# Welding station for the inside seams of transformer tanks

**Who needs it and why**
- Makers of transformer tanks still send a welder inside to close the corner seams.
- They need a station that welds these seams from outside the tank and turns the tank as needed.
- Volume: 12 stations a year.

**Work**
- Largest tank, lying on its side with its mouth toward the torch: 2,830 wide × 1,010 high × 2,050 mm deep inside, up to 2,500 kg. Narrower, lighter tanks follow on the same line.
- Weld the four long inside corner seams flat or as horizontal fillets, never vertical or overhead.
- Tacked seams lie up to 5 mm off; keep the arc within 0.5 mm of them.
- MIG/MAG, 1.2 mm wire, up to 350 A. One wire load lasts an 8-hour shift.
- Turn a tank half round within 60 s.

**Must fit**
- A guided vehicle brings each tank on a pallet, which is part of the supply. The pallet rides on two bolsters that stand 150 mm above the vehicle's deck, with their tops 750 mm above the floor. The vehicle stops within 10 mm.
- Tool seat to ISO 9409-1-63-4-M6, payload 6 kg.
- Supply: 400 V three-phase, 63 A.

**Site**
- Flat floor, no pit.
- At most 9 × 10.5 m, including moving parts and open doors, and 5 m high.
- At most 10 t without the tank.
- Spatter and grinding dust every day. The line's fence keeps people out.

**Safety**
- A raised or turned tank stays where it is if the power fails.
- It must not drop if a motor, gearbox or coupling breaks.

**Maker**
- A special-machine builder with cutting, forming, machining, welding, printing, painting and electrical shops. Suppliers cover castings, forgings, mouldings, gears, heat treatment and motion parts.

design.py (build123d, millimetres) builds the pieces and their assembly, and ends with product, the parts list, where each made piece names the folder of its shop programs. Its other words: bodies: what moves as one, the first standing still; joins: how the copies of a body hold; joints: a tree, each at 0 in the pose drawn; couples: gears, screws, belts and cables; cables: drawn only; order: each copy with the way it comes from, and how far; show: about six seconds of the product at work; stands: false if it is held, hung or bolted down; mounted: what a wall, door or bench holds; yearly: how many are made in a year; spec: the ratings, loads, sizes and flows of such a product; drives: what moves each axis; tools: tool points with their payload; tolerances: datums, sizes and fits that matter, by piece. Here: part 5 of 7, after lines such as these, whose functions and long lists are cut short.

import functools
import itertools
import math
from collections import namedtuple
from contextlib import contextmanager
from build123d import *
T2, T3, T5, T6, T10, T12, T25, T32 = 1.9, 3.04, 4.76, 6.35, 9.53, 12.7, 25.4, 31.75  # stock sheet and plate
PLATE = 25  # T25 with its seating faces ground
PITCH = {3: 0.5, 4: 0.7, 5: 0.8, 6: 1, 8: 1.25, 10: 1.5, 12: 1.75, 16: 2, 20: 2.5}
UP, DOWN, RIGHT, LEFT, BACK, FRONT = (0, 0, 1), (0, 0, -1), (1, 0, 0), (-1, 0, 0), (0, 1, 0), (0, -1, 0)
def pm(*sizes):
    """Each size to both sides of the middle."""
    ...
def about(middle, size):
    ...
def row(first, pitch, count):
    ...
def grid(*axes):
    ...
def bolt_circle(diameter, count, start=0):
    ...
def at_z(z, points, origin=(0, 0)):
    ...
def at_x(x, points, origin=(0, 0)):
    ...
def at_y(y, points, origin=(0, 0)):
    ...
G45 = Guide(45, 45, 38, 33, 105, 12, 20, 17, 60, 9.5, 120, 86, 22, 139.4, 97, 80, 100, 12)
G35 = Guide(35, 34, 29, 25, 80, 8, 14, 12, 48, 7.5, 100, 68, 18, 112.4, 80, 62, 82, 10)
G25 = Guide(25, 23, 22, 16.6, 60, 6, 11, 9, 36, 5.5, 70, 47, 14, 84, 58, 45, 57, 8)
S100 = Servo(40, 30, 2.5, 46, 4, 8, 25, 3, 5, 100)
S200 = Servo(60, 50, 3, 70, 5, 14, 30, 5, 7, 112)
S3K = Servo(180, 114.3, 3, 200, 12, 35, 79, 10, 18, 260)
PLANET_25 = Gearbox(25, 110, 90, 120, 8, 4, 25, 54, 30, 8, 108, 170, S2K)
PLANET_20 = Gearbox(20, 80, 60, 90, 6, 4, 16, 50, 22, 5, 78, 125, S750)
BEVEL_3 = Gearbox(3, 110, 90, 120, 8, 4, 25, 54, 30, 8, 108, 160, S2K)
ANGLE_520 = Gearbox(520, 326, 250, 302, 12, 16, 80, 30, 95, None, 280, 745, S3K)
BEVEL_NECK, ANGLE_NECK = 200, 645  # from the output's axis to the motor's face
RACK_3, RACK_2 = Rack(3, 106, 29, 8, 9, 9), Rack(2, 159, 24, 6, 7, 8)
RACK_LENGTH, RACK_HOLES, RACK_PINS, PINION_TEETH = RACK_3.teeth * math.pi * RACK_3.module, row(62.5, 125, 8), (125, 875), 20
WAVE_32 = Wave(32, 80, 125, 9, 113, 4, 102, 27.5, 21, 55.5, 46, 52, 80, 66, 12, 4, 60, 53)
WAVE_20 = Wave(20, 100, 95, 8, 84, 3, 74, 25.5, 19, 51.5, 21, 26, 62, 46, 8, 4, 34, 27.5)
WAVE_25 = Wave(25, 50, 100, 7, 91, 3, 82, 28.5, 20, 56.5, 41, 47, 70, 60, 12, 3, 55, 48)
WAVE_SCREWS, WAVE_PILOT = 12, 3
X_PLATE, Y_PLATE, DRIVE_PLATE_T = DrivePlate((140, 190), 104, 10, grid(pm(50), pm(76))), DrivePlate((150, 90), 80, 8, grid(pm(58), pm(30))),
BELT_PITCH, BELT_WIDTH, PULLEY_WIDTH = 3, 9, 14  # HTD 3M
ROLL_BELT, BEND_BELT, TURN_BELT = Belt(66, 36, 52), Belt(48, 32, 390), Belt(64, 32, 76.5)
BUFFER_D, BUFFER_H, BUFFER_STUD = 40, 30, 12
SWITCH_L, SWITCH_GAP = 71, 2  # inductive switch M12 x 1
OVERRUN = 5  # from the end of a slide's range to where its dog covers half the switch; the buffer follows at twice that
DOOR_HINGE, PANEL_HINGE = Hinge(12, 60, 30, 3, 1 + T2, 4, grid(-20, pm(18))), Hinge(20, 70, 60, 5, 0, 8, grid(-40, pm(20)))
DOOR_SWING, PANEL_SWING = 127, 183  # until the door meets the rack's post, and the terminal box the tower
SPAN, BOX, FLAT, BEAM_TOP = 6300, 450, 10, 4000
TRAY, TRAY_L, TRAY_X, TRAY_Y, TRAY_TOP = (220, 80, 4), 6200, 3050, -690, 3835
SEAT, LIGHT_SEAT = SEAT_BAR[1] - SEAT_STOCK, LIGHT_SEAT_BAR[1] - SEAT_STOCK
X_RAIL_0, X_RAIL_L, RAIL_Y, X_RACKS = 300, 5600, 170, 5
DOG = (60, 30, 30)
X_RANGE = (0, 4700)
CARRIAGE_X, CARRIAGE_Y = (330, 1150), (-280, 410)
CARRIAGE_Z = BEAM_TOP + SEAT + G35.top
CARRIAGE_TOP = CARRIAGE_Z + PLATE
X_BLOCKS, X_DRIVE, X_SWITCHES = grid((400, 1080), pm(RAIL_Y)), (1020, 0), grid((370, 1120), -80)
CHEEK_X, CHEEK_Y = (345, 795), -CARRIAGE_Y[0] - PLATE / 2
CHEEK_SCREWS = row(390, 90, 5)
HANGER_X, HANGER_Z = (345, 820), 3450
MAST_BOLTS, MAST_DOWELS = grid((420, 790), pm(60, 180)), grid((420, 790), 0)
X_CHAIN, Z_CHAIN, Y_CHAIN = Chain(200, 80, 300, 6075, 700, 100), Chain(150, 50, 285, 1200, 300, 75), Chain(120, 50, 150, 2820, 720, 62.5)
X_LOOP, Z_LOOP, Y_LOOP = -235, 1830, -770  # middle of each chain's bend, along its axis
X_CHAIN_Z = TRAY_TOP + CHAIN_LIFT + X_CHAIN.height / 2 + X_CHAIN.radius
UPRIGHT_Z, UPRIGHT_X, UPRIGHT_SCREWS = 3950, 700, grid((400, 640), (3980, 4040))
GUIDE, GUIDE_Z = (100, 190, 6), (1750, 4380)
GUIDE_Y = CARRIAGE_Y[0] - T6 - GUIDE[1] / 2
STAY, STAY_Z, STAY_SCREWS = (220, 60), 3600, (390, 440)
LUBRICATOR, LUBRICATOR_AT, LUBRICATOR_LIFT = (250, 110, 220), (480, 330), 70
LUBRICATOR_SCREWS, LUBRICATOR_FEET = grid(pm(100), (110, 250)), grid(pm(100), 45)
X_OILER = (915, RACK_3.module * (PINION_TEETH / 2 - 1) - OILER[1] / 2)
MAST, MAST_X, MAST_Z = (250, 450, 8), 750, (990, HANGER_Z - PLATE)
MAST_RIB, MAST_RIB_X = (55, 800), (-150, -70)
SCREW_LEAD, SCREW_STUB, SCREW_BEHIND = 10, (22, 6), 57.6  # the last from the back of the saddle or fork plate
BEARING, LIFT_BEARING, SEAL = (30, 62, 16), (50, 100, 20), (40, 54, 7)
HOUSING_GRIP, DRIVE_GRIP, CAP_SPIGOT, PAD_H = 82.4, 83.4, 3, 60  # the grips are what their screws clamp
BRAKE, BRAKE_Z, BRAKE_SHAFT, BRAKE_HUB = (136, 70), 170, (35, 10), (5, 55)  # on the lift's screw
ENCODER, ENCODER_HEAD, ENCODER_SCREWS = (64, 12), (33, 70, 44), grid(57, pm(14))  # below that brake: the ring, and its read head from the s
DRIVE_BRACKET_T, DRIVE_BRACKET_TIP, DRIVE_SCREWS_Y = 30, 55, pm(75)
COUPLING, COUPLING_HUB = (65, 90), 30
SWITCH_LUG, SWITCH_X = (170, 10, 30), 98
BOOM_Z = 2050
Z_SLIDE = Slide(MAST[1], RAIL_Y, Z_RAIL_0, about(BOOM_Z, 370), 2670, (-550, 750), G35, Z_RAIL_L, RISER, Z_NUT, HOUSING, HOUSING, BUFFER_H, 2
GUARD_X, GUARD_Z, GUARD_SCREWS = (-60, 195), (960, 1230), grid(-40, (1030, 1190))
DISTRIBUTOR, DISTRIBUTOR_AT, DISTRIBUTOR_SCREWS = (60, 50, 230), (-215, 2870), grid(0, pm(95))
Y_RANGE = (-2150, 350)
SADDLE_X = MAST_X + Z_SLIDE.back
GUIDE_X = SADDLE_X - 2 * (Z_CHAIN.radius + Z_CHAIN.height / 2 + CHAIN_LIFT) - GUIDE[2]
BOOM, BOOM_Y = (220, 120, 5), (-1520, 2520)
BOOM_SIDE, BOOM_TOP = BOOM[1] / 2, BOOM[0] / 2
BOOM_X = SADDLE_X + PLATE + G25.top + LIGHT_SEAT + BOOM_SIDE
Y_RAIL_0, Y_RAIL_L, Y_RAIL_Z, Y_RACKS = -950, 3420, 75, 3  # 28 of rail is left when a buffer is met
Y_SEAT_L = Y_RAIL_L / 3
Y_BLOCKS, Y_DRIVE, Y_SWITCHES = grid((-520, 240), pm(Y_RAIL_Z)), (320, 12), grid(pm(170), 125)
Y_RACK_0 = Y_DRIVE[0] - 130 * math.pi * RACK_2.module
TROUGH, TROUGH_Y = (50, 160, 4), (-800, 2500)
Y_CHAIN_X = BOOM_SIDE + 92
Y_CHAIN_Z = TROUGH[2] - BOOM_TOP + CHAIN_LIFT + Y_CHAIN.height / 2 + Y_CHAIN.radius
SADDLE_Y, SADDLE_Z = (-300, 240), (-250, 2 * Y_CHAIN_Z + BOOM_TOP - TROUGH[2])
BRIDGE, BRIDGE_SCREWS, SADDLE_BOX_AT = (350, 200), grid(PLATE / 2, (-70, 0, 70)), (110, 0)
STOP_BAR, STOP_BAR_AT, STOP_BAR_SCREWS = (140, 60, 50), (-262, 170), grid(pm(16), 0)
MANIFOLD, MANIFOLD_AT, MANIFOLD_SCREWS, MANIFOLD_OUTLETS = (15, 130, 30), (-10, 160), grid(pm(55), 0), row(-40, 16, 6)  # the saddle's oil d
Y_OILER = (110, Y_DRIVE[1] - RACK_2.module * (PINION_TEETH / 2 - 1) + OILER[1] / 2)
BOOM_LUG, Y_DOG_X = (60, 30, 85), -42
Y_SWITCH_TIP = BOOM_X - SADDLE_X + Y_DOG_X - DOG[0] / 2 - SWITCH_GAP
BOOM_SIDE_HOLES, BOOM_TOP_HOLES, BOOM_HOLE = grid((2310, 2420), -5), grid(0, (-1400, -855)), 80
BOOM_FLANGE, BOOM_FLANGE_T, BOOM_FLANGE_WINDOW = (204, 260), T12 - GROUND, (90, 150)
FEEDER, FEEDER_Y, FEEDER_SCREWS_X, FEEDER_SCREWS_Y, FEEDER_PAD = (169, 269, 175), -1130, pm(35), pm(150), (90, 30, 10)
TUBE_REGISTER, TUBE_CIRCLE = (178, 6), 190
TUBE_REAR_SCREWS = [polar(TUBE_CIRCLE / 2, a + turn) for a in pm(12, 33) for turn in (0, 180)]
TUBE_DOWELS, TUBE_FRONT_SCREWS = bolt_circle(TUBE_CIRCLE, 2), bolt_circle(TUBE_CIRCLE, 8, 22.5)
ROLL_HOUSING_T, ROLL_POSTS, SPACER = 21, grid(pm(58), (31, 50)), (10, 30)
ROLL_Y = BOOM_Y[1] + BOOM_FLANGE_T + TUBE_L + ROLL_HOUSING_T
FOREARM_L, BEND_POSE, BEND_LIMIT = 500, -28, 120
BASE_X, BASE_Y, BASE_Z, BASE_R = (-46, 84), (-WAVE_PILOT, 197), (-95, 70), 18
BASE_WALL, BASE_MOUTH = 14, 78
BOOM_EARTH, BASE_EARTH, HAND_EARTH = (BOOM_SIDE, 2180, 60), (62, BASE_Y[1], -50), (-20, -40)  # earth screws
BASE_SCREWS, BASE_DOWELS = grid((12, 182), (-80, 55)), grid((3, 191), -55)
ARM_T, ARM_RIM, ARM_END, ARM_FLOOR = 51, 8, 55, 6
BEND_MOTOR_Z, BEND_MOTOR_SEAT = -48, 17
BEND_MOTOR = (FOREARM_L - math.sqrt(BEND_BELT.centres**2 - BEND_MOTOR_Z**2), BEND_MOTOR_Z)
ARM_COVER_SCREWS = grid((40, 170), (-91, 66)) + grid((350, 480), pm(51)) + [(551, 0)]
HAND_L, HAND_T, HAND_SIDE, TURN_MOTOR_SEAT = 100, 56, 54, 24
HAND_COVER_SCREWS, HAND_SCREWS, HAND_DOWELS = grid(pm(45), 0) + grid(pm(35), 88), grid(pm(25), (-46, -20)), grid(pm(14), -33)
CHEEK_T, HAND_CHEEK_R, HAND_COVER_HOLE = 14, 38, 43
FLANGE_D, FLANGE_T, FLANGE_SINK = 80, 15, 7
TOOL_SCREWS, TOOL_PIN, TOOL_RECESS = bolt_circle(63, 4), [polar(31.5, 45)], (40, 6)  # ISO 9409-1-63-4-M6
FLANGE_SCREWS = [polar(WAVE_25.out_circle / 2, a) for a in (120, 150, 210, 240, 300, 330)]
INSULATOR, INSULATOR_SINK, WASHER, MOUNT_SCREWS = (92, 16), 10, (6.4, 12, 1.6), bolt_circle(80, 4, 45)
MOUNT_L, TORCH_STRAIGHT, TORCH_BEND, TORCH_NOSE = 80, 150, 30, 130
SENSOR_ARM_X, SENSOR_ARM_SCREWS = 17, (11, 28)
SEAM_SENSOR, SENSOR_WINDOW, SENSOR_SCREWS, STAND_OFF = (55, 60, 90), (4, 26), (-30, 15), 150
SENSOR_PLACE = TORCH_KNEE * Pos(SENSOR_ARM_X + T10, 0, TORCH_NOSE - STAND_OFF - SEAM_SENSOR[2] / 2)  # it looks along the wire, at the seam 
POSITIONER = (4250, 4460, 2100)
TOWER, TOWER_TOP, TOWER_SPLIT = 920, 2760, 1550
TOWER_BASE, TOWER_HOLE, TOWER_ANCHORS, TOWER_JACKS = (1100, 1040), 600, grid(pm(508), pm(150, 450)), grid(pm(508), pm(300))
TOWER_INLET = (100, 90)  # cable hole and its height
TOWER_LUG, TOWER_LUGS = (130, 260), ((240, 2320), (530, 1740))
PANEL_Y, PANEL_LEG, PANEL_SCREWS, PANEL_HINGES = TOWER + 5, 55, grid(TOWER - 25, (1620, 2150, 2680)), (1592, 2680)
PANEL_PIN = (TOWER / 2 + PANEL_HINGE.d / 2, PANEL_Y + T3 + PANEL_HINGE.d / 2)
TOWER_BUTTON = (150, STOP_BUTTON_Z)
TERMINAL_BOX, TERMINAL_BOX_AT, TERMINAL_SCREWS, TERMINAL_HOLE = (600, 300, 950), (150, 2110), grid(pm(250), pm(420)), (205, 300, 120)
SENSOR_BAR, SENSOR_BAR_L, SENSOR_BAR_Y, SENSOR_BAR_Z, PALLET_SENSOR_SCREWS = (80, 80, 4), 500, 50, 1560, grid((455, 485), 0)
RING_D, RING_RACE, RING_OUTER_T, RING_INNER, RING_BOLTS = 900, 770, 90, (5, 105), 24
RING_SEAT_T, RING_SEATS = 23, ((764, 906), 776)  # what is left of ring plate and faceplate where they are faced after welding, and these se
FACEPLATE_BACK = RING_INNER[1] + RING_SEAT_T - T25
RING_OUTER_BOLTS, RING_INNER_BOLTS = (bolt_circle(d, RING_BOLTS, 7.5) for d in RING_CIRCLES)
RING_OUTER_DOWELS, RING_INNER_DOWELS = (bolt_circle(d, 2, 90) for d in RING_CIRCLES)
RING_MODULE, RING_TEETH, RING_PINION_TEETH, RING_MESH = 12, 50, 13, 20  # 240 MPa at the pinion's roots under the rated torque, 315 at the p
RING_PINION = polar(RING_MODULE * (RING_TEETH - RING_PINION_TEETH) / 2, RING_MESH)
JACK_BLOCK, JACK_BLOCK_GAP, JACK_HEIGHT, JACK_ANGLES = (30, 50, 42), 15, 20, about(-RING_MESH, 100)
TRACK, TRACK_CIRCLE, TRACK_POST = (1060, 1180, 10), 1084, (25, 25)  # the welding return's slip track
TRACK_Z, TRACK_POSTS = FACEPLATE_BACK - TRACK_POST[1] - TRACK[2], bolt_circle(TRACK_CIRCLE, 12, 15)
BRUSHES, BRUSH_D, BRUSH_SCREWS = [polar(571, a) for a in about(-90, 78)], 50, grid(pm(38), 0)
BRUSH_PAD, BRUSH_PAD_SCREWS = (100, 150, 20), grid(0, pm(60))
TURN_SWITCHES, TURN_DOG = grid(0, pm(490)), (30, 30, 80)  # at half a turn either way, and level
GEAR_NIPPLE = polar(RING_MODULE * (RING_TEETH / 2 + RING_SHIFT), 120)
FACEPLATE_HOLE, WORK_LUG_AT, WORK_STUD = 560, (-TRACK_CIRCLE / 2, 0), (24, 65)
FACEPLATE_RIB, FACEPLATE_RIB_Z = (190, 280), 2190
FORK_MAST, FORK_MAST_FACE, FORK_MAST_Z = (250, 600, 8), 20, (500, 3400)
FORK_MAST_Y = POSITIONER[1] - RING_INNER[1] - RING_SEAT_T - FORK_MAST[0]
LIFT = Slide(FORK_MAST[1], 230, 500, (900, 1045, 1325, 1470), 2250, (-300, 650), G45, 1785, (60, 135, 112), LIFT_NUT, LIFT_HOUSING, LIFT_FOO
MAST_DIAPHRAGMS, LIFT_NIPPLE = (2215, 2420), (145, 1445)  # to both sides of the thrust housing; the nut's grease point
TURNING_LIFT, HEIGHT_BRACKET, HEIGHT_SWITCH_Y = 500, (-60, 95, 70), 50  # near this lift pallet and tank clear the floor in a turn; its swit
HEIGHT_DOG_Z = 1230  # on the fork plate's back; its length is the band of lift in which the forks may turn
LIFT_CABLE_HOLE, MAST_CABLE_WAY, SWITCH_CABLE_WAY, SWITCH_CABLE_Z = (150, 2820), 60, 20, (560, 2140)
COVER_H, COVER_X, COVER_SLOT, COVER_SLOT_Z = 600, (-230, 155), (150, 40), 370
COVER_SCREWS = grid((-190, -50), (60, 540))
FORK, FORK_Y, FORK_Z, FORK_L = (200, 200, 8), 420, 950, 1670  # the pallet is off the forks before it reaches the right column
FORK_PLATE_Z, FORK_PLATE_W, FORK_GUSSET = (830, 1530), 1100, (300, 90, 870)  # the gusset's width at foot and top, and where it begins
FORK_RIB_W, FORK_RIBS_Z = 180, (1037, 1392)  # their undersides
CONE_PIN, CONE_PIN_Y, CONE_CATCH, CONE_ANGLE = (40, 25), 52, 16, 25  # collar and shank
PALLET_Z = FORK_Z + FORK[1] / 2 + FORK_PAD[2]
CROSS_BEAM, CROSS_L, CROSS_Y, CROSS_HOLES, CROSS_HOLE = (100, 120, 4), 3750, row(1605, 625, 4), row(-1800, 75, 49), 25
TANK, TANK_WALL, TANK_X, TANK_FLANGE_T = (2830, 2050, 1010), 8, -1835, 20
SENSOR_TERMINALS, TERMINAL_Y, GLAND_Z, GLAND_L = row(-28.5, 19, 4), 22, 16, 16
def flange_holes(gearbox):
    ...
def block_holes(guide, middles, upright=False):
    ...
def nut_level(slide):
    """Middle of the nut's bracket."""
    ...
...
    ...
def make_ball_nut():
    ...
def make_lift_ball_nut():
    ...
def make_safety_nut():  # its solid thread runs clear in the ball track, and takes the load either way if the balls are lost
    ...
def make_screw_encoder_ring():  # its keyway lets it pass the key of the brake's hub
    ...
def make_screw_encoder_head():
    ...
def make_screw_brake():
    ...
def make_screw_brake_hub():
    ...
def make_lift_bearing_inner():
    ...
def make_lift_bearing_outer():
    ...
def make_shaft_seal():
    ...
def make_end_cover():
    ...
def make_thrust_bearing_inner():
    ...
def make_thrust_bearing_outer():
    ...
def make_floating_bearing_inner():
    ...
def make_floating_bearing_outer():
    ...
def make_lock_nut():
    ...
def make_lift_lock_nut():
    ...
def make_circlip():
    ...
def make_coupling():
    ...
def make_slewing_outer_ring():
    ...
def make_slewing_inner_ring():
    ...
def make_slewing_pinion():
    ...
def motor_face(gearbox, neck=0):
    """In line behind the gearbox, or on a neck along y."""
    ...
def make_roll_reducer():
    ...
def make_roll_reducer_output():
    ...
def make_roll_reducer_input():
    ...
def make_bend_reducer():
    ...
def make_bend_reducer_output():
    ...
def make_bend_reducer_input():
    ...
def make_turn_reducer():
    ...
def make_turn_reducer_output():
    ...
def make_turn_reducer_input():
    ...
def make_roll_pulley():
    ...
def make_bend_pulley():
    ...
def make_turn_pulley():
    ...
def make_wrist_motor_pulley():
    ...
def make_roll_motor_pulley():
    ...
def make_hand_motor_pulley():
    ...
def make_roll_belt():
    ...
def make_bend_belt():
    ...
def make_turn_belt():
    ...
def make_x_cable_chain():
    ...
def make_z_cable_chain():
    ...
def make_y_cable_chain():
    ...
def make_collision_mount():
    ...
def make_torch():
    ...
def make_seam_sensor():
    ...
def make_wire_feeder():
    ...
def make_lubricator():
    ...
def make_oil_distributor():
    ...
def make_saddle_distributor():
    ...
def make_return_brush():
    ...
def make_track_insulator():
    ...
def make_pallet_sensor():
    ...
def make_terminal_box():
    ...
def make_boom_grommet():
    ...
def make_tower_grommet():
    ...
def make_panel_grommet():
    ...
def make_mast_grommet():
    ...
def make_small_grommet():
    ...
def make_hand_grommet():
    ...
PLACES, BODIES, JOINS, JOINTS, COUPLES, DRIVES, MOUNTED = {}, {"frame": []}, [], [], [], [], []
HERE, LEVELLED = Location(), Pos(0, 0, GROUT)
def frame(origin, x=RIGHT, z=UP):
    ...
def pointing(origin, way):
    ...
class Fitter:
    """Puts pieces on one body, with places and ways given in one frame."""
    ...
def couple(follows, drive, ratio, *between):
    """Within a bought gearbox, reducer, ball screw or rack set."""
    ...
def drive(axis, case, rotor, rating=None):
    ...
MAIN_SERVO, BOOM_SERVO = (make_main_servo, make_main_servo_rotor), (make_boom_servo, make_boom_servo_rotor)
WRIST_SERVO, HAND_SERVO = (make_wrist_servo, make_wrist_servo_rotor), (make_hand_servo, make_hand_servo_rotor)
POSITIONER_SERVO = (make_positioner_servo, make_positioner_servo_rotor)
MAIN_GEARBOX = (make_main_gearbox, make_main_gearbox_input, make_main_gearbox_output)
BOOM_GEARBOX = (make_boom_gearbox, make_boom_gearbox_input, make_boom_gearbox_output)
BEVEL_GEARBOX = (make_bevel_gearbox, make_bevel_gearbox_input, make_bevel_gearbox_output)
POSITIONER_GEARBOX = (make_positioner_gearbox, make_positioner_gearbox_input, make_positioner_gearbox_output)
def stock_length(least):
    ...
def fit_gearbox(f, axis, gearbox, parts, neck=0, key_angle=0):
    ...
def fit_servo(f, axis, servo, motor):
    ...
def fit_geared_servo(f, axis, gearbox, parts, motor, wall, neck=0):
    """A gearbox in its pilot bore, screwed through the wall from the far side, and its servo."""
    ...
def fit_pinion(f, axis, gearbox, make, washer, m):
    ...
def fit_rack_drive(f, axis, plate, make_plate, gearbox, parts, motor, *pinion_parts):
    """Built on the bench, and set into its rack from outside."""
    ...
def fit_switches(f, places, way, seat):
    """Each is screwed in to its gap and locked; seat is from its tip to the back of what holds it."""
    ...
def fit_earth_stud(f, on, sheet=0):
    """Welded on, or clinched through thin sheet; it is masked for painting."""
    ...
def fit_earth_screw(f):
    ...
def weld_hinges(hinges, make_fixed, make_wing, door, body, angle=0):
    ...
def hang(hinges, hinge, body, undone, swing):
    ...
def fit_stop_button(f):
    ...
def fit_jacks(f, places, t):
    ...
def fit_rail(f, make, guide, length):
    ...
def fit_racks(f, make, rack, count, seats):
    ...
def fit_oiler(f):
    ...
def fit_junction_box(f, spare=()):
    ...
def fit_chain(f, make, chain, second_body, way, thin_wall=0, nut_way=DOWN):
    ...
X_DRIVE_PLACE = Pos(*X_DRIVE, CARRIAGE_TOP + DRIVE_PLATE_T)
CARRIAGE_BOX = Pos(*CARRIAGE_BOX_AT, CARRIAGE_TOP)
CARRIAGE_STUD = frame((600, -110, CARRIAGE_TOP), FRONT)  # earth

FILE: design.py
def build_carriage(rack):
    f = Fitter("carriage")
    with f.group("carriage plate", UP, 100):
        fit_earth_stud(Fitter("carriage", CARRIAGE_STUD), f.put(make_carriage_plate, (0, 0, CARRIAGE_Z)))
        fit_oiler(f.at(frame((*X_OILER, CARRIAGE_Z), RIGHT, DOWN)))
    f.screws(10, 40, at_z(CARRIAGE_TOP, block_holes(G35, X_BLOCKS)))
    gear = fit_rack_drive(f.at(X_DRIVE_PLACE), "X", X_PLATE, make_x_drive_plate, PLANET_25, MAIN_GEARBOX, MAIN_SERVO, make_x_pinion, make_end_washer, 8)
    couple("X output", "X", 360 / (math.pi * RACK_3.module * PINION_TEETH), gear, rack)
    with f.group("collar", DOWN, 700):
        hanger = f.put(make_hanger_plate, (0, 0, HANGER_Z))
        f.many(make_carriage_cheek, grid(0, pm(CHEEK_Y), HANGER_Z + PLATE), weld=[hanger])
        f.dowels(make_dowel, at_z(HANGER_Z + PLATE - 3, MAST_DOWELS), DOWN, hanger)
    f.screws(12, 45, grid(CHEEK_SCREWS, pm(CHEEK_Y), CARRIAGE_TOP))
    tip = BEAM_TOP + DOG[2] + SWITCH_GAP
    fit_switches(f, [Pos(*p) for p in at_z(tip, X_SWITCHES)], UP, CARRIAGE_TOP - tip)
    pump = f.at(Pos(*LUBRICATOR_AT, CARRIAGE_TOP))
    pump.put(make_lubricator_bracket)
    pump.screws(10, 30, at_z(T5, LUBRICATOR_FEET))
    pump.put(make_lubricator, travel=300)
    pump.screws(6, 12, at_y(T5, LUBRICATOR_SCREWS), BACK)
    fit_junction_box(f.at(CARRIAGE_BOX))
    with f.group("chain upright", UP, 3000):
        guide = f.put(make_chain_guide, (GUIDE_X, GUIDE_Y, GUIDE_Z[0]))
        f.put(make_chain_upright, (0, CARRIAGE_Y[0] - T6, UPRIGHT_Z), BACK, 600, weld=[guide])
        f.put(make_guide_stay, (GUIDE_X, CARRIAGE_Y[0], STAY_Z), BACK, weld=[guide])
    f.screws(10, 30, at_y(CARRIAGE_Y[0] - T6, UPRIGHT_SCREWS + grid(STAY_SCREWS, STAY_Z)), FRONT)


def on_rail(y, z, height=0, along=UP):
    return frame((height, y, z), along, RIGHT)


def housings(slide):
    """The thrust bearings' housing, and the floating bearing's, which is turned over."""
    return Pos(slide.screw_x, 0, slide.shoulder), frame((slide.screw_x, 0, slide.shoulder - screw_length(slide)), RIGHT, DOWN)


SlideParts = namedtuple("SlideParts", "seat pad rail block riser screw nut nut_bracket head foot buffer inner outer bearings lock_nut cap drive_bracket")
Z_PARTS = SlideParts(make_z_rail_seat, make_housing_pad, make_z_rail, make_rail_block, make_z_riser, make_z_ball_screw, make_ball_nut, make_nut_bracket,
                     make_bearing_housing, make_bearing_housing, make_buffer, make_thrust_bearing_inner, make_thrust_bearing_outer, row(0, BEARING[2], 2),
                     make_lock_nut, make_bearing_cap, make_drive_bracket)
LIFT_PARTS = SlideParts(make_lift_rail_seat, make_lift_housing_pad, make_lift_rail, make_lift_rail_block, make_lift_riser, make_lift_ball_screw, make_lift_ball_nut, make_lift_nut_bracket,
                        make_lift_thrust_housing, make_lift_foot_housing, make_lift_buffer, make_lift_bearing_inner, make_lift_bearing_outer, row(0, LIFT_BEARING[2], 4),
                        make_lift_lock_nut, make_lift_bearing_cap, make_lift_drive_bracket)


def weld_slide_seats(f, slide, makes, mast, side, brackets):
    f.many(makes.seat, [on_rail(y, slide.rail_0 + slide.rail / 2) for y in pm(slide.rail_y)], RIGHT, weld=[mast])
    for place, size, make_pad in zip(housings(slide), (slide.head, slide.foot), (makes.pad, make_housing_pad)):
        pad = f.at(place * Pos(-slide.screw_x, 0, 0))
        pad.dowels(make_dowel, at_x(SEAT - 18, size.dowels), RIGHT, pad.put(make_pad, HERE, RIGHT, weld=[mast]))
    f.many(make_drive_pad, [(0, 0, slide.shoulder + z - DRIVE_BRACKET_T / 2) for z in brackets], RIGHT, weld=[mast])
    f.many(make_switch_lug, [frame((SWITCH_X, side * slide.width / 2, z), RIGHT, (0, 0, side)) for z in switch_levels(slide)], (0, side, 0), weld=[mast])


def switch_tip(slide):
    return slide.rail_y + slide.riser[1] / 2 + SWITCH_GAP


def slide_switches(slide, side):
    return [pointing((SWITCH_X, side * switch_tip(slide), z), (0, side, 0)) for z in switch_levels(slide)]


def fit_ball_screw(f, axis, slide, moving, makes, braked):
    """Screw, nut and both bearings are put together on the bench, and set on their pads as one."""
    turning, size, level = axis + " output", slide.nut, nut_level(slide)
    upper, lower = (f.at(place) for place in housings(slide))
    ends = ((upper, slide.head, makes.head, makes.cap), (lower, slide.foot, makes.foot, make_bearing_cap))
    with f.group(axis + " screw", RIGHT):
        under = Pos(slide.screw_x, 0, level - size.height / 2)
        catch = [(make_safety_nut, under * frame((0, 0, -size.t - size.catch), RIGHT, DOWN), moving)] if size.catch else []
        screw, ball_nut, *_ = f.unit([(makes.screw, housings(slide)[0], turning), (makes.nut, under, moving), *catch])
        bracket = f.on(moving).put(makes.nut_bracket, (slide.screw_x, 0, level), travel=1200)
        f.on(moving).dowels(make_dowel, at_x(slide.back - 20, size.dowels, (0, level)), RIGHT, bracket)
        f.on(moving).at(under).screws(size.screw, size.t + size.catch + 2 * size.screw, at_z(-size.t - size.catch, size.screws), DOWN)
        for end, housing, make_housing, _ in ends:
            case = end.put(make_housing, travel=350)
            end.many(makes.buffer, [pointing(p, DOWN) for p in at_z(housing.low, housing.buffers)], DOWN, 40)
            if housing.throat == SEAL[1]:
                end.put(make_shaft_seal, (0, 0, housing.low + 1), travel=300, press=[case])
        for z in makes.bearings:
            upper.unit([(makes.inner, Pos(0, 0, z), turning), (makes.outer, Pos(0, 0, z), f.body)], travel=300)
        upper.on(turning).put(makes.lock_nut, (0, 0, slide.head.high - CAP_SPIGOT), travel=300)
        lower.unit([(make_floating_bearing_inner, HERE, turning), (make_floating_bearing_outer, HERE, f.body)])  # packed with grease between seal and end cover
        lower.on(turning).put(make_circlip, (0, 0, BEARING[2]), snap=[screw])
        lower.put(make_bearing_spacer, pointing((0, 0, 2 * BEARING[2]), DOWN))
        for end, housing, _, make_cap in ends:
            cap = end.put(make_cap, (0, 0, housing.high), travel=300)
            end.screws(housing.cap_screw, stock_length(housing.cap_t + 1.5 * housing.cap_screw), at_z(housing.high + housing.cap_t, housing.cap_screws))
        lower.put(make_end_cover, (0, 0, slide.foot.high + slide.foot.cap_t), press=[cap])
        if braked:  # on the screw itself: it holds 2.5 times the 49 N m of the loaded forks, whatever becomes of coupling, gearbox or motor
            reader = upper.at(Pos(0, 0, slide.head.high + slide.head.cap_t))
            reader.on(turning).put(make_screw_encoder_ring, travel=300, glue=[screw])
            reader.put(make_screw_encoder_head, travel=300)
            reader.screws(4, 20, at_z(ENCODER[1], ENCODER_SCREWS))
            brake = upper.at(Pos(0, 0, BRAKE_Z))
            with f.group(axis + " brake"):
                brake.put(makes.drive_bracket)
                brake.unit([(make_screw_brake, HERE, f.body), (make_screw_brake_hub, HERE, turning)])
                brake.screws(BEVEL_3.screw, 40, at_z(-DRIVE_BRACKET_T, flange_holes(BEVEL_3)), DOWN)
    for end, housing, *_ in ends:
        end.screws(16, 100, at_x(SEAT + HOUSING_GRIP - slide.screw_x, housing.screws), RIGHT)
    couple(turning, axis, -360 / SCREW_LEAD, screw, ball_nut)


def fit_screw_axis(f, axis, slide, moving, makes, side, gearbox, parts, neck=0, braked=False):
    """Rails, blocks, ball screw, bearings and drive on a mast's guide face."""
    turning, upper = axis + " output", f.at(housings(slide)[0])
    bracket_screws = grid(SEAT + DRIVE_GRIP - slide.screw_x, DRIVE_SCREWS_Y, -DRIVE_BRACKET_T / 2)
    for y in pm(slide.rail_y):
        fit_rail(f.at(on_rail(y, slide.rail_0, SEAT)), makes.rail, slide.guide, slide.rail)
    for z, fitting in zip(slide.blocks[::-1], itertools.cycle((UP, DOWN))):
        f.on(moving).many(makes.block, [on_rail(y, z, SEAT, fitting) for y in pm(slide.rail_y)], DOWN, z - slide.rail_0 + 150)
    fit_ball_screw(f, axis, slide, moving, makes, braked)
    if braked:
        upper.at(Pos(0, 0, BRAKE_Z)).screws(12, 100, bracket_screws, RIGHT)
    upper.on(turning).put(make_coupling, (0, 0, slide.end - COUPLING_HUB), [(0, 0, 40), (400, 0, 0)])
    top = upper.at(Pos(0, 0, slide.drive_z))
    with f.group(axis + " drive", [(0, 0, 40), (400, 0, 0)]):
        top.put(makes.drive_bracket)
        fit_geared_servo(top, axis, gearbox, parts, MAIN_SERVO, DRIVE_BRACKET_T, neck)
    top.screws(12, 100, bracket_screws, RIGHT)
    fit_switches(f, slide_switches(slide, side), (0, side, 0), slide.width / 2 + SWITCH_LUG[1] - switch_tip(slide))
    f.on(moving).many(makes.riser, grid(SEAT + slide.guide.top, pm(slide.rail_y), slide.blocks), RIGHT)


def screw_slide_plate(f, slide, then=()):
    f.screws(slide.guide.thread, stock_length(PLATE + slide.riser[0] + 15), at_x(slide.back + PLATE, slide_screws(slide)), RIGHT, then=then)
    f.screws(slide.nut.bolt, stock_length(PLATE + 1.5 * slide.nut.bolt), at_x(slide.back + PLATE, slide.nut.bolts, (0, nut_level(slide))), RIGHT, then=then)


MAST_FACE = Pos(MAST_X, 0, 0)


def build_mast():
    f = Fitter("carriage", MAST_FACE)
    with f.group("hanging mast", DOWN):
        mast = f.put(make_hanging_mast, (0, 0, MAST_Z[0]))
        flange = f.put(make_mast_flange, (-MAST_X, 0, MAST_Z[1]), weld=[mast])
        f.put(make_mast_cap, (-MAST[0] / 2, 0, MAST_Z[0] - T5), DOWN, weld=[mast])
        for side in (-1, 1):
            f.many(make_mast_rib, [frame((x, side * MAST[1] / 2, MAST_Z[1]), (0, side, 0), DOWN) for x in MAST_RIB_X], (0, side, 0), weld=[mast, flange])
        weld_slide_seats(f, Z_SLIDE, Z_PARTS, mast, 1, [Z_SLIDE.drive_z])
    Fitter("carriage").screws(16, 50, at_z(MAST_Z[1], MAST_BOLTS), DOWN)
    fit_screw_axis(f, "Z", Z_SLIDE, "saddle", Z_PARTS, 1, BEVEL_3, BEVEL_GEARBOX, BEVEL_NECK)
    f.put(make_foot_guard, (0, 0, GUARD_Z[0]), RIGHT, 300)
    for side in (-1, 1):
        f.screws(6, 10, at_y(side * (MAST[1] / 2 + T2), GUARD_SCREWS), (0, side, 0))
    f.put(make_oil_distributor, at_y(-MAST[1] / 2, [DISTRIBUTOR_AT])[0], FRONT)
    f.screws(6, 16, at_y(-MAST[1] / 2 - 8, DISTRIBUTOR_SCREWS, DISTRIBUTOR_AT), FRONT)


BOOM_AXIS, SADDLE_BACK = Pos(BOOM_X, 0, BOOM_Z), Pos(SADDLE_X, 0, BOOM_Z)
BOOM_END = BOOM_AXIS * frame((0, BOOM_Y[1], 0), RIGHT, BACK)
Y_DRIVE_PLACE = SADDLE_BACK * frame((-DRIVE_PLATE_T, *Y_DRIVE), UP, LEFT)
SADDLE_BOX = SADDLE_BACK * Pos(*SADDLE_BOX_AT, SADDLE_Z[1] + T10)
SADDLE_STUD, BOOM_EARTH_LUG = SADDLE_BACK * frame((PLATE, 40, 200), FRONT, RIGHT), BOOM_AXIS * frame(BOOM_EARTH, DOWN, RIGHT)  # earth

def build_boom():
    f, nose, saddle = Fitter("boom", BOOM_AXIS), Fitter("boom", BOOM_END), Fitter("saddle", SADDLE_BACK)
    rails = [frame((-BOOM_SIDE, Y_RAIL_0, z), BACK, LEFT) for z in pm(Y_RAIL_Z)]
    rack_line = frame((-BOOM_SIDE, Y_RACK_0 + Y_RACKS * RACK_LENGTH, Y_DRIVE[1] - RACK_2.module * PINION_TEETH / 2 - rack_pitch_line(RACK_2)), FRONT, LEFT)
    with f.group("saddle and boom", RIGHT):
        boom = f.put(make_boom)
        flange = nose.put(make_boom_flange, weld=[boom])
        f.put(make_boom_tail, (0, BOOM_Y[0] - T5, 0), FRONT, weld=[boom])
        rack_seat = f.put(make_y_rack_seat, rack_line * Pos(Y_RACKS * RACK_LENGTH / 2, 0), LEFT, weld=[boom])
        for y in seat_middles(Y_RAIL_L, Y_SEAT_L):
            f.many(make_y_rail_seat, [line * frame((y, 0, 0), LEFT) for line in rails], LEFT, weld=[boom])
        f.put(make_chain_trough, (BOOM_SIDE, 0, -BOOM_TOP), RIGHT, weld=[boom])
        reach = STOP_BAR[1] / 2 + BUFFER_H + 2 * OVERRUN + BOOM_LUG[1] / 2
        f.many(make_boom_lug, [(0, STOP_BAR_AT[0] - end + side * reach, BOOM_TOP) for end, side in zip(Y_RANGE, (1, -1))], weld=[boom])
        f.many(make_limit_dog, [(Y_DOG_X, y - end + side * (DOG[1] / 2 + OVERRUN), BOOM_TOP) for (y, _), end, side in zip(Y_SWITCHES[::-1], Y_RANGE, (1, -1))], weld=[boom])
        f.many(make_feeder_pad, at_z(BOOM_TOP, grid(0, FEEDER_SCREWS_Y), (0, FEEDER_Y)), weld=[boom])
        fit_earth_screw(Fitter("boom", BOOM_EARTH_LUG))
        for holes, way in ((at_x(BOOM_SIDE, BOOM_SIDE_HOLES), RIGHT), (at_z(BOOM_TOP, BOOM_TOP_HOLES), UP)):
            f.many(make_boom_grommet, [pointing(p, way) for p in holes], way, snap=[boom])
        nose.dowels(make_small_dowel, at_z(BOOM_FLANGE_T - 8, TUBE_DOWELS), UP, flange)
        nose.put(make_wrist_tube, (0, 0, BOOM_FLANGE_T))
        nose.screws(6, 25, at_z(0, TUBE_REAR_SCREWS), DOWN)
        for line in rails:
            fit_rail(f.at(line * Pos(0, 0, LIGHT_SEAT)), make_y_rail, G25, Y_RAIL_L)
        racks = fit_racks(f.at(rack_line * Pos(0, 0, LIGHT_SEAT)), make_y_rack, RACK_2, Y_RACKS, [rack_seat] * Y_RACKS)
        for pair, inward in ((Y_BLOCKS[2:], FRONT), (Y_BLOCKS[:2], BACK)):
            f.on("saddle").many(make_y_rail_block, [frame(p, inward, LEFT) for p in at_x(-BOOM_SIDE - LIGHT_SEAT, pair)], FRONT, 1900)
        with saddle.group("saddle", LEFT):
            fit_earth_stud(Fitter("saddle", SADDLE_STUD), saddle.put(make_saddle))
            fit_oiler(saddle.at(frame((PLATE, *Y_OILER), BACK, RIGHT)))
            saddle.put(make_saddle_distributor, (PLATE, *MANIFOLD_AT), RIGHT)
            saddle.screws(5, 25, at_x(PLATE + MANIFOLD[0], MANIFOLD_SCREWS, MANIFOLD_AT), RIGHT)
            saddle.put(make_stop_bar, (PLATE, *STOP_BAR_AT), RIGHT)
            saddle.screws(12, 45, at_x(0, STOP_BAR_SCREWS, STOP_BAR_AT), LEFT)
            fit_switches(saddle, [pointing(p, LEFT) for p in at_x(Y_SWITCH_TIP, Y_SWITCHES)], LEFT, Y_SWITCH_TIP)
        saddle.screws(8, 35, at_x(0, block_holes(G25, Y_BLOCKS)), LEFT)
    gear = fit_rack_drive(Fitter("saddle", Y_DRIVE_PLACE), "Y", Y_PLATE, make_y_drive_plate, PLANET_20, BOOM_GEARBOX, BOOM_SERVO, make_y_pinion, make_small_end_washer, 5)
    couple("Y output", "Y", -360 / (math.pi * RACK_2.module * PINION_TEETH), gear, racks[-1])
    round_the_boom = [(400, 0, 0), (0, -2500, 0)]
    screw_slide_plate(Fitter("saddle", MAST_FACE), Z_SLIDE, round_the_boom)
    for side in (-1, 1):
        saddle.put(make_buffer, pointing((BOOM_X - SADDLE_X, STOP_BAR_AT[0] + side * STOP_BAR[1] / 2, STOP_BAR_AT[1]), (0, side, 0)), [(0, side * 20, 0), *round_the_boom])
    saddle.put(make_chain_bridge, (0, 0, SADDLE_Z[1]))
    saddle.screws(8, 25, at_z(SADDLE_Z[1] + T10, BRIDGE_SCREWS))
    fit_junction_box(Fitter("saddle", SADDLE_BOX), spare=SENSOR_TERMINALS[2:])
    feeder = f.at(Pos(0, FEEDER_Y, BOOM_TOP + FEEDER_PAD[2]))
    feeder.put(make_wire_feeder)
    feeder.screws(6, 16, grid(FEEDER_SCREWS_X, FEEDER_SCREWS_Y, 8))


# The wrist's frames: each reducer's has z toward its output.
ROLL = BOOM_AXIS * frame((0, ROLL_Y, 0), RIGHT, BACK)
FOREARM = BOOM_AXIS * Pos(0, ROLL_Y + WAVE_32.out, 0)
ARM = FOREARM * frame((BASE_X[1], 0, 0), BACK, RIGHT)
BEND = FOREARM * frame((BASE_X[1], FOREARM_L, 0), DOWN, LEFT)
HAND = FOREARM * Pos(0, FOREARM_L, 0) * Rot(BEND_POSE, 0, 0)
TURN = HAND * frame((0, HAND_L, 0), RIGHT, BACK)
MOUNT = TURN * Pos(0, 0, WAVE_25.out + FLANGE_T + INSULATOR[1])
ROLL_PLATE_Z = -ROLL_HOUSING_T - TUBE_REGISTER[1] - SPACER[1] - T6
ROLL_SERVO = frame((0, ROLL_BELT.centres, ROLL_PLATE_Z), BACK, DOWN)
BEND_SERVO = Pos(-BEND_MOTOR[1], FOREARM_L - BEND_MOTOR[0], -BEND_MOTOR_SEAT)
TURN_SERVO = Pos(0, 0, -TURN_MOTOR_SEAT) * TURN_MOTOR
FOREARM_LUG, HAND_LUG = FOREARM * frame(BASE_EARTH, UP, BACK), TURN * frame((-HAND_SIDE, *HAND_EARTH), DOWN, LEFT)


def fit_reducer(f, axis, wave, parts, make_pulley, moves, angle=0):
    shaft, low = f.on(axis + " input"), wave_input(wave)
    _, output, hollow_shaft = f.unit(zip(parts, (HERE, Rot(0, 0, angle), HERE), (f.body, moves, shaft.body)))
    f.screws(wave.screw, stock_length(wave.lip + 2 * wave.screw), at_z(wave.lip, bolt_circle(wave.circle, WAVE_SCREWS)))
    wheel = shaft.put(make_pulley, (0, 0, low), DOWN)
    shaft.screws(3, 16, at_z(low - PULLEY_WIDTH + 2, bolt_circle(wave.in_circle, 6)), DOWN)
    f.joint(shaft.body, shaft.body)
    couple(shaft.body, axis, -wave.ratio, hollow_shaft, output)
    return wheel


def fit_belt_drive(f, axis, wave, wheel, servo, motor, place, make_pulley, make_belt, web=0, make_nuts=None):
    """The servo goes in with its pulley on, and is screwed into its plate, or with nuts behind a slotted web."""
    (x, y, _), level, rotor = place.position, wave_input(wave) - PULLEY_WIDTH / 2, axis + " rotor"
    seat, shaft, holes = f.at(place), f.on(rotor).at(Pos(x, y, level) * Rot(*place.orientation)), bolt_circle(servo.circle, 4, 45)
    with seat.group(axis + " servo", UP, 100):
        drive(axis, *seat.unit(zip(motor, (HERE, HERE), (f.body, rotor))))
        small = shaft.put(make_pulley, (0, 0, PULLEY_WIDTH / 2), DOWN)
        shaft.put(make_set_screw, pointing((-servo.shaft / 2 - 5, 0, 0), LEFT), LEFT, 40)
    seat.screws(servo.screw, stock_length(servo.flange + web + servo.screw), at_z(servo.flange, holes))
    if make_nuts:
        seat.many(make_nuts, [pointing(p, DOWN) for p in at_z(-web, holes)], DOWN)
    seat.joint(rotor, rotor, axis=UP if make_nuts else DOWN)
    belt = f.put(make_belt, Pos(0, 0, level) * Rot(0, 0, math.degrees(math.atan2(-x, y))), "wound")  # slipped on before its motor is drawn tight
    COUPLES.append({"follows": rotor, "drive": axis + " input", "between": [small, wheel], "belt": belt})


def build_wrist():
    roll = Fitter("boom", ROLL)
    with roll.group("roll drive"):
        roll.put(make_roll_housing)
        wheel = fit_reducer(roll, "W1", WAVE_32, (make_roll_reducer, make_roll_reducer_output, make_roll_reducer_input), make_roll_pulley, "forearm")
        roll.many(make_spacer, at_z(ROLL_PLATE_Z + T6, ROLL_POSTS), DOWN)
        roll.put(make_roll_motor_plate, (0, 0, ROLL_PLATE_Z), DOWN)
        roll.screws(5, 45, at_z(ROLL_PLATE_Z, ROLL_POSTS), DOWN)
        fit_belt_drive(roll, "W1", WAVE_32, wheel, S200, WRIST_SERVO, ROLL_SERVO, make_roll_motor_pulley, make_roll_belt)
    roll.screws(6, 35, at_z(0, TUBE_FRONT_SCREWS))
    f, arm, bend = Fitter("forearm", FOREARM), Fitter("forearm", ARM), Fitter("forearm", BEND)
    base = f.put(make_forearm_base, HERE, BACK)
    f.screws(4, 16, at_y(BASE_WALL - WAVE_PILOT, bolt_circle(WAVE_32.out_circle, WAVE_32.out_count)), BACK)
    f.put(make_roll_cable_liner, pointing((0, 0, 0), BACK), BACK, 300, glue=[base])
    f.dowels(make_small_dowel, at_x(BASE_X[1] - 8, BASE_DOWELS), RIGHT, base)
    with arm.group("forearm"):
        arm.put(make_forearm)
        wheel = fit_reducer(bend, "W2", WAVE_20, (make_bend_reducer, make_bend_reducer_output, make_bend_reducer_input), make_bend_pulley, "hand", -BEND_POSE)
        fit_belt_drive(bend, "W2", WAVE_20, wheel, S200, WRIST_SERVO, BEND_SERVO, make_wrist_motor_pulley, make_bend_belt, WAVE_20.depth - BEND_MOTOR_SEAT, make_stop_nut)
    arm.screws(6, 40, at_z(WAVE_20.depth, BASE_SCREWS))
    arm.put(make_belt_cover, (0, 0, ARM_T))
    arm.screws(4, 10, at_z(ARM_T + T2, ARM_COVER_SCREWS))
    f.put(make_forearm_lid, (BASE_X[0] - T3, 0, 0), LEFT)
    f.screws(4, 10, at_x(BASE_X[0] - T3, BASE_SCREWS), LEFT)
    turn, cheek = Fitter("hand", TURN), Fitter("hand", HAND * frame((HAND_SIDE, 0, 0), BACK, RIGHT))
    with cheek.group("hand", DOWN):
        housing = turn.put(make_hand_housing)
        wheel = fit_reducer(turn, "W3", WAVE_25, (make_turn_reducer, make_turn_reducer_output, make_turn_reducer_input), make_turn_pulley, "torch")
        fit_belt_drive(turn, "W3", WAVE_25, wheel, S100, HAND_SERVO, TURN_SERVO, make_hand_motor_pulley, make_turn_belt, WAVE_25.depth - TURN_MOTOR_SEAT, make_small_stop_nut)
        cover = turn.put(make_hand_cover, (0, 0, -HAND_T - T3), DOWN)
        turn.put(make_hand_grommet, (0, 0, -HAND_T - T3), DOWN, snap=[cover])
        turn.screws(4, 10, at_z(-HAND_T - T3, HAND_COVER_SCREWS), DOWN)
        turn.dowels(make_small_dowel, at_x(HAND_SIDE - 8, HAND_DOWELS), RIGHT, housing)
        cheek.put(make_hand_cheek)
        cheek.screws(5, 16, at_z(CHEEK_T - 6, on_cheek(HAND_SCREWS)))
    cheek.screws(4, 16, at_z(0, bolt_circle(WAVE_20.out_circle, WAVE_20.out_count)), DOWN)
    tool, mount = Fitter("torch", TURN * Pos(0, 0, WAVE_25.out)), Fitter("torch", MOUNT)
    flange = tool.put(make_tool_flange)
    tool.screws(3, 12, at_z(FLANGE_T - FLANGE_SINK, FLANGE_SCREWS))
    tool.put(make_turn_cable_liner, glue=[flange])
    tool.dowels(make_small_dowel, at_z(FLANGE_T - 10, TOOL_PIN), UP, flange)
    tool.put(make_insulator, (0, 0, FLANGE_T))
    floor = FLANGE_T + INSULATOR[1] - INSULATOR_SINK
    tool.many(make_washer, at_z(floor, TOOL_SCREWS))
    tool.screws(6, 20, at_z(floor + WASHER[2], TOOL_SCREWS))
    mount.unit([(make_collision_mount, HERE, "torch"), (make_torch, Pos(0, 0, MOUNT_L), "torch")])
    mount.screws(5, 20, at_z(8, MOUNT_SCREWS))
    torch = mount.at(Pos(0, 0, MOUNT_L))
    with torch.group("seam sensor", RIGHT):
        torch.put(make_sensor_arm)
        torch.put(make_seam_sensor, SENSOR_PLACE, RIGHT)
        torch.at(SENSOR_PLACE).screws(5, 20, grid(-T10, 0, SENSOR_SCREWS), LEFT)
    torch.screws(5, 20, grid(SENSOR_ARM_X + T10, 0, SENSOR_ARM_SCREWS), RIGHT)
    fit_earth_screw(Fitter("forearm", FOREARM_LUG))
    fit_earth_screw(Fitter("hand", HAND_LUG))
    roll.joint("W1", "forearm", range=[-180, 180])
    bend.joint("W2", "hand", axis=DOWN, range=[-BEND_LIMIT - BEND_POSE, BEND_LIMIT - BEND_POSE])
    turn.joint("W3", "torch", range=[-180, 180])


X_CHAIN_PLACE = Pos(X_LOOP, TRAY_Y, X_CHAIN_Z)
Z_CHAIN_PLACE = frame(((GUIDE_X + GUIDE[2] + SADDLE_X) / 2, GUIDE_Y, Z_LOOP), UP, RIGHT)
Y_CHAIN_PLACE = BOOM_AXIS * frame((Y_CHAIN_X, Y_LOOP, Y_CHAIN_Z), BACK)


def lay_chains():
    """Each chain is screwed to both sides of its axis; either run has half the axis's travel to give."""
    chain = fit_chain(Fitter("frame", X_CHAIN_PLACE), make_x_cable_chain, X_CHAIN, "carriage", FRONT, TRAY[2], [(0, 0, -20), (400, 0, 0), (0, -400, 0)])
    Fitter("frame").joint("X", "carriage", "slide", RIGHT, (*X_BLOCKS[0], CARRIAGE_Z - G35.top / 2), range=X_RANGE, flexes=chain, after={"Y": Y_RANGE[0], "W2": -90 - BEND_POSE})  # the boom draws back first, to pass the tank
    chain = fit_chain(Fitter("carriage", Z_CHAIN_PLACE), make_z_cable_chain, Z_CHAIN, "saddle", "wound")
    Fitter("carriage", MAST_FACE).joint("Z", "saddle", "slide", UP, (SEAT + G35.top / 2, RAIL_Y, BOOM_Z), range=Z_SLIDE.range, flexes=chain)
    chain = fit_chain(Fitter("boom", Y_CHAIN_PLACE), make_y_cable_chain, Y_CHAIN, "saddle", "wound", TROUGH[2])
    Fitter("saddle", SADDLE_BACK).joint("Y", "boom", "slide", BACK, (PLATE + G25.top / 2, 0, Y_RAIL_Z), range=Y_RANGE, flexes=chain)


TOWER_FOOT, RING = Pos(*POSITIONER[:2], 0), frame(POSITIONER, RIGHT, FRONT)
RING_DRIVE = RING * frame((*RING_PINION, -RING_SEAT_T), LEFT, DOWN)
LIFT_FACE = frame((POSITIONER[0], FORK_MAST_Y, 0), FRONT)
TERMINAL_PLACE = TOWER_FOOT * Pos(TERMINAL_BOX_AT[0], PANEL_Y + T3, TERMINAL_BOX_AT[1])
PALLET = Pos(POSITIONER[0], 0, 0)
WORK_CLAMP = PALLET * frame((WORK_LUG_AT[0], CROSS_Y[0] - CROSS_BEAM[0] / 2 + TANK[1] + TANK_WALL, 1900), DOWN, BACK)
WORK_LUG_PLACE = RING * frame((*WORK_LUG_AT, TRACK_Z + TRACK[2] + WORK_STUD[1]), FRONT)
TURN_SWITCH_PLACES = [pointing(p, DOWN) for p in at_z(FACEPLATE_BACK - TURN_DOG[2] - SWITCH_GAP, TURN_SWITCHES)]
HEIGHT_DOG = frame((LIFT.back, LIFT.width / 2 + HEIGHT_SWITCH_Y, HEIGHT_DOG_Z), UP, LEFT)
HEIGHT_SWITCH = Pos(0, 0, TURNING_LIFT) * HEIGHT_DOG * Pos(0, 0, DOG[2] + SWITCH_GAP)
PALLET_LUGS = [[frame((x, y + side * CROSS_BEAM[0] / 2, PALLET_Z), (side, 0, 0)) for y, side in zip(CROSS_Y[1::2], (1, -1))] for x in pm(FORK_Y)]  # on each fork

def build_positioner():
    f, seat, lift = Fitter("frame", TOWER_FOOT), Fitter("frame", RING), Fitter("fork mast", LIFT_FACE)
    jacks = [Fitter("frame", RING_DRIVE * Rot(0, 0, angle) * Pos(ANGLE_520.flange / 2, 0, 0)) for angle in JACK_ANGLES]
    with f.group("tower"):
        base = f.put(make_tower_base, (0, TOWER / 2, 0))
        sides = [f.put(make, (x, 0, T25), weld=[base]) for make, x in zip((make_tower_left_side, make_tower_side), pm((TOWER - T10) / 2))]
        front = f.put(make_tower_front, (0, T10 / 2, T25), FRONT, weld=[base, *sides])
        shelf = f.put(make_tower_shelf, (0, TOWER / 2, TOWER_SPLIT - 30), UP, 1400, weld=[front, *sides])
        back = f.put(make_tower_back, (0, TOWER - T10 / 2, T25), BACK, weld=[base, shelf, *sides])
        plate = seat.put(make_ring_plate, weld=[front, *sides])
        for jack in jacks:
            jack.put(make_jack_block, (JACK_BLOCK_GAP + JACK_BLOCK[0] / 2, 0, 0), travel=TOWER, weld=[plate])
        seat.dowels(make_dowel, at_z(-20, RING_OUTER_DOWELS), UP, plate)
        f.put(make_tower_roof, (0, 0, TOWER_TOP - T10), weld=[plate, *sides])
        for side, wall in zip((-1, 1), sides):
            f.many(make_lifting_lug, [frame(p, (side, 0, 0)) for p in at_x(side * TOWER / 2, TOWER_LUGS)], (side, 0, 0), weld=[wall])
        arm, bar_face = f.put(make_sensor_bar, (TOWER / 2, SENSOR_BAR_Y, SENSOR_BAR_Z), RIGHT, weld=sides[1:]), SENSOR_BAR_Y - SENSOR_BAR[0] / 2
        seats = at_y(bar_face + SENSOR_BAR[2], PALLET_SENSOR_SCREWS, (TOWER / 2, SENSOR_BAR_Z))
        f.many(make_clinch_nut, [pointing(p, BACK) for p in seats], [(0, 20, 0), (200, 0, 0)], press=[arm])
        f.put(make_tower_grommet, pointing((0, TOWER, T25 + TOWER_INLET[1]), BACK), BACK, snap=[back])
        fit_earth_stud(Fitter("frame", TOWER_STUD), sides[0])
    fit_jacks(f.at(Pos(0, TOWER / 2, 0)), TOWER_JACKS, T25)
    MOUNTED.extend([base, *f.many(make_tower_anchor_bolt, at_z(0, TOWER_ANCHORS, (0, TOWER / 2)))])
    f.put(make_pallet_sensor, (TOWER / 2 + SENSOR_BAR_L, bar_face, SENSOR_BAR_Z), FRONT, 200)
    f.screws(6, 12, at_y(bar_face - 6, PALLET_SENSOR_SCREWS, (TOWER / 2, SENSOR_BAR_Z)), FRONT)
    fit_stop_button(f.at(frame((-TOWER / 2, *TOWER_BUTTON), BACK, LEFT)))
    with seat.group("fork mast"):
        (depth, width, wall), table = FORK_MAST, seat.on("fork mast")
        mast = lift.put(make_fork_mast_face, (0, 0, FORK_MAST_Z[0]))
        walls = lift.many(make_fork_mast_side, grid(0, about(0, width - wall), FORK_MAST_Z[0]), LEFT, weld=[mast])
        ribs = lift.many(make_fork_mast_diaphragm, grid(0, 0, MAST_DIAPHRAGMS), LEFT, 300, weld=[mast, *walls])
        lift.put(make_fork_mast_spine, (0, 0, MAST_DIAPHRAGMS[0] + T6), LEFT, 300, weld=[mast, *ribs])
        back = lift.put(make_fork_mast_back, (0, 0, FORK_MAST_Z[0]), LEFT, weld=walls)
        faceplate = table.put(make_faceplate, (0, 0, RING_INNER[1]), DOWN, weld=[back])
        table.put(make_turn_dog, (*TURN_SWITCHES[1], FACEPLATE_BACK - TURN_DOG[2]), DOWN, weld=[faceplate])
        lift.put(make_fork_mast_roof, (0, 0, FORK_MAST_Z[1]), weld=[mast, back, *walls])
        weld_slide_seats(lift, LIFT, LIFT_PARTS, mast, -1, [BRAKE_Z, LIFT.drive_z])
        lift.put(make_height_bracket, (0, width / 2, HEIGHT_SWITCH.position.Z), BACK, weld=[mast])
        for side, name in zip((-1, 1), walls):
            lift.put(make_faceplate_rib, frame((-depth, side * width / 2, FACEPLATE_RIB_Z), RIGHT, (0, side, 0)), (0, side, 0), 300, weld=[name, faceplate])
        lift.put(make_mast_grommet, pointing((-depth, 0, POSITIONER[2]), LEFT), LEFT, snap=[back])
        for side, name in zip((-1, 1), walls):
            lift.many(make_small_grommet, [pointing((-depth / 2, side * width / 2, z), (0, side, 0)) for z in SWITCH_CABLE_Z], (0, side, 0), snap=[name])
        table.dowels(make_dowel, at_z(RING_INNER[1] + 20, RING_INNER_DOWELS), DOWN, faceplate)
        _, toothed = seat.unit([(make_slewing_outer_ring, HERE, "frame"), (make_slewing_inner_ring, Pos(0, 0, RING_INNER[0]), "fork mast")], DOWN)
        table.screws(20, 100, at_z(RING_INNER[0] + 22, RING_INNER_BOLTS), DOWN)
        table.many(make_track_insulator, at_z(TRACK_Z + TRACK[2], TRACK_POSTS), DOWN)
        with table.group("slip track", DOWN):
            table.put(make_slip_track, (0, 0, TRACK_Z))
            table.put(make_work_stud, (*WORK_LUG_AT, TRACK_Z + TRACK[2]))
            table.screws(12, 25, [(*WORK_LUG_AT, TRACK_Z)], DOWN)
        table.screws(8, 25, at_z(TRACK_Z, TRACK_POSTS), DOWN)
    seat.screws(20, 60, at_z(-RING_SEAT_T, RING_OUTER_BOLTS), DOWN, then=[(0, 0, -TOWER)])
    for pad in (seat.at(frame((*brush, -RING_SEAT_T), RIGHT, DOWN)) for brush in BRUSHES):
        pad.put(make_brush_pad, travel=TOWER)
        pad.screws(8, 35, at_z(BRUSH_PAD[2], BRUSH_PAD_SCREWS), then=[(0, 0, TOWER)])
        pad.put(make_return_brush, frame((0, 0, BRUSH_PAD[2]), RIGHT, DOWN), travel=TOWER + 100)
        pad.screws(6, 25, at_z(BRUSH_PAD[2] + 8, BRUSH_SCREWS), then=[(0, 0, TOWER)])
    fit_switches(seat, TURN_SWITCH_PLACES, [(0, 0, -TOWER - 100)], TURN_SWITCH_PLACES[0].position.Z + RING_SEAT_T)
    seat.put(make_grease_nipple, pointing((*GEAR_NIPPLE, -RING_SEAT_T), DOWN), DOWN, TOWER)
    turner = Fitter("frame", RING_DRIVE)
    with turner.group("P1 drive", UP, TOWER + 100):  # in and out by the tower's back, with its pinion on
        fit_gearbox(turner, "P1", ANGLE_520, POSITIONER_GEARBOX, ANGLE_NECK, 180 - RING_MESH)
        gear = fit_pinion(turner.at(Rot(0, 0, 180 - RING_MESH)), "P1", ANGLE_520, make_slewing_pinion, make_large_end_washer, 16)
    for jack in jacks:  # they push the pinion into mesh, before the gearbox's screws are drawn tight
        with jack.group(f"mesh jack {jacks.index(jack) + 1}", [(60, 0, 0), (0, 0, TOWER)]):
            jack.screws(20, 70, [(70, 0, JACK_HEIGHT)], RIGHT, "Bolt")
            jack.put(make_large_nut, pointing((JACK_BLOCK_GAP + JACK_BLOCK[0], 0, JACK_HEIGHT), RIGHT), LEFT)
    for side in (-1, 1):
        turner.screws(12, 50, at_z(3 * ANGLE_520.screw, [p for p in flange_holes(ANGLE_520) if side * p[0] > 0]), then=[(side * 60, 0, 0), (0, 0, TOWER)])
    fit_servo(turner.at(motor_face(ANGLE_520, ANGLE_NECK)), "P1", S3K, POSITIONER_SERVO)
    COUPLES.append({"follows": "P1 output", "drive": "P1", "ratio": RING_TEETH / RING_PINION_TEETH, "between": [gear, toothed]})
    fit_screw_axis(lift, "P2", LIFT, "forks", LIFT_PARTS, -1, PLANET_25, MAIN_GEARBOX, braked=True)
    fit_switches(lift, [HEIGHT_SWITCH], LEFT, HEIGHT_SWITCH.position.X - HEIGHT_BRACKET[1])
    forks, face = lift.on("forks"), LIFT.back + PLATE
    with forks.group("forks", RIGHT):
        plate = forks.put(make_fork_plate, (LIFT.back, 0, FORK_PLATE_Z[0]))
        forks.put(make_limit_dog, HEIGHT_DOG, LEFT, weld=[plate])
        tines, gussets = forks.many(make_fork, grid(face, pm(FORK_Y), FORK_Z), RIGHT, weld=[plate]), []
        for y, tine, lugs, pinned in zip(pm(FORK_Y), tines, PALLET_LUGS, (0, 1)):
            forks.put(make_fork_tip, (face + FORK_L, y, FORK_Z), RIGHT, weld=[tine])
            gussets += forks.many(make_fork_gusset, grid(face, about(y, FORK[0] + T12), FORK_GUSSET[2]), UP, 700, weld=[plate, tine])
            pads = Fitter("forks", PALLET).many(make_fork_pad, lugs, weld=[tine])
            Fitter("forks", PALLET * lugs[pinned]).put(make_cone_pin, (0, CONE_PIN_Y, 0), press=[pads[pinned]])
        for make, z, between in zip((make_fork_lower_rib, make_fork_upper_rib), FORK_RIBS_Z, (gussets[1:3], gussets)):
            forks.put(make, (face, 0, z), UP, 700, weld=[plate, *between])
    screw_slide_plate(forks, LIFT)
    forks.put(make_grease_nipple, pointing((face, *LIFT_NIPPLE), RIGHT), RIGHT)
    for z in row(FORK_MAST_Z[1] - COVER_H, -COVER_H, 2):
        lift.put(make_lift_cover, (0, 0, z), RIGHT, 450)
        for side in (-1, 1):
            lift.screws(6, 10, at_y(side * (FORK_MAST[1] / 2 + T2), COVER_SCREWS, (0, z)), (0, side, 0))
    hinges = [f.at(frame((*PANEL_PIN, z), BACK)) for z in PANEL_HINGES]
    with f.group("tower panel", BACK):
        cover = f.on("tower panel").put(make_tower_panel, (0, PANEL_Y, TOWER_SPLIT))
        weld_hinges(hinges, make_panel_hinge, make_panel_hinge_wing, cover, "tower panel", 90)
        box = Fitter("tower panel", TERMINAL_PLACE)
        box.put(make_terminal_box, HERE, BACK)
        box.screws(8, 16, at_y(-T3, TERMINAL_SCREWS), FRONT)
        box.put(make_panel_grommet, pointing(at_y(-T3, [TERMINAL_HOLE[:2]])[0], FRONT), FRONT, snap=[cover])
    undone = {f"panel screw {k + 1}": 360 * 12 / PITCH[6] for k in range(len(PANEL_SCREWS))}
    for name, head in zip(undone, at_x(-TOWER / 2 - T3, PANEL_SCREWS)):
        screw, = f.on(name).screws(6, 12, [head], LEFT)
        f.joint(name, name, "screw", LEFT, head, pitch=PITCH[6], range=[0, undone[name]], comes_out=True, holds_by=[screw, sides[0]])
    hang(hinges, PANEL_HINGE, "tower panel", undone, PANEL_SWING)
    seat.joint("P1", "fork mast", axis=DOWN, range=[-180, 180], after={"P2": TURNING_LIFT})  # the forks rise first, so that the pallet clears the floor
    lift.joint("P2", "forks", "slide", UP, (SEAT + G45.top / 2, LIFT.rail_y, LIFT.blocks[0]), range=LIFT.range)
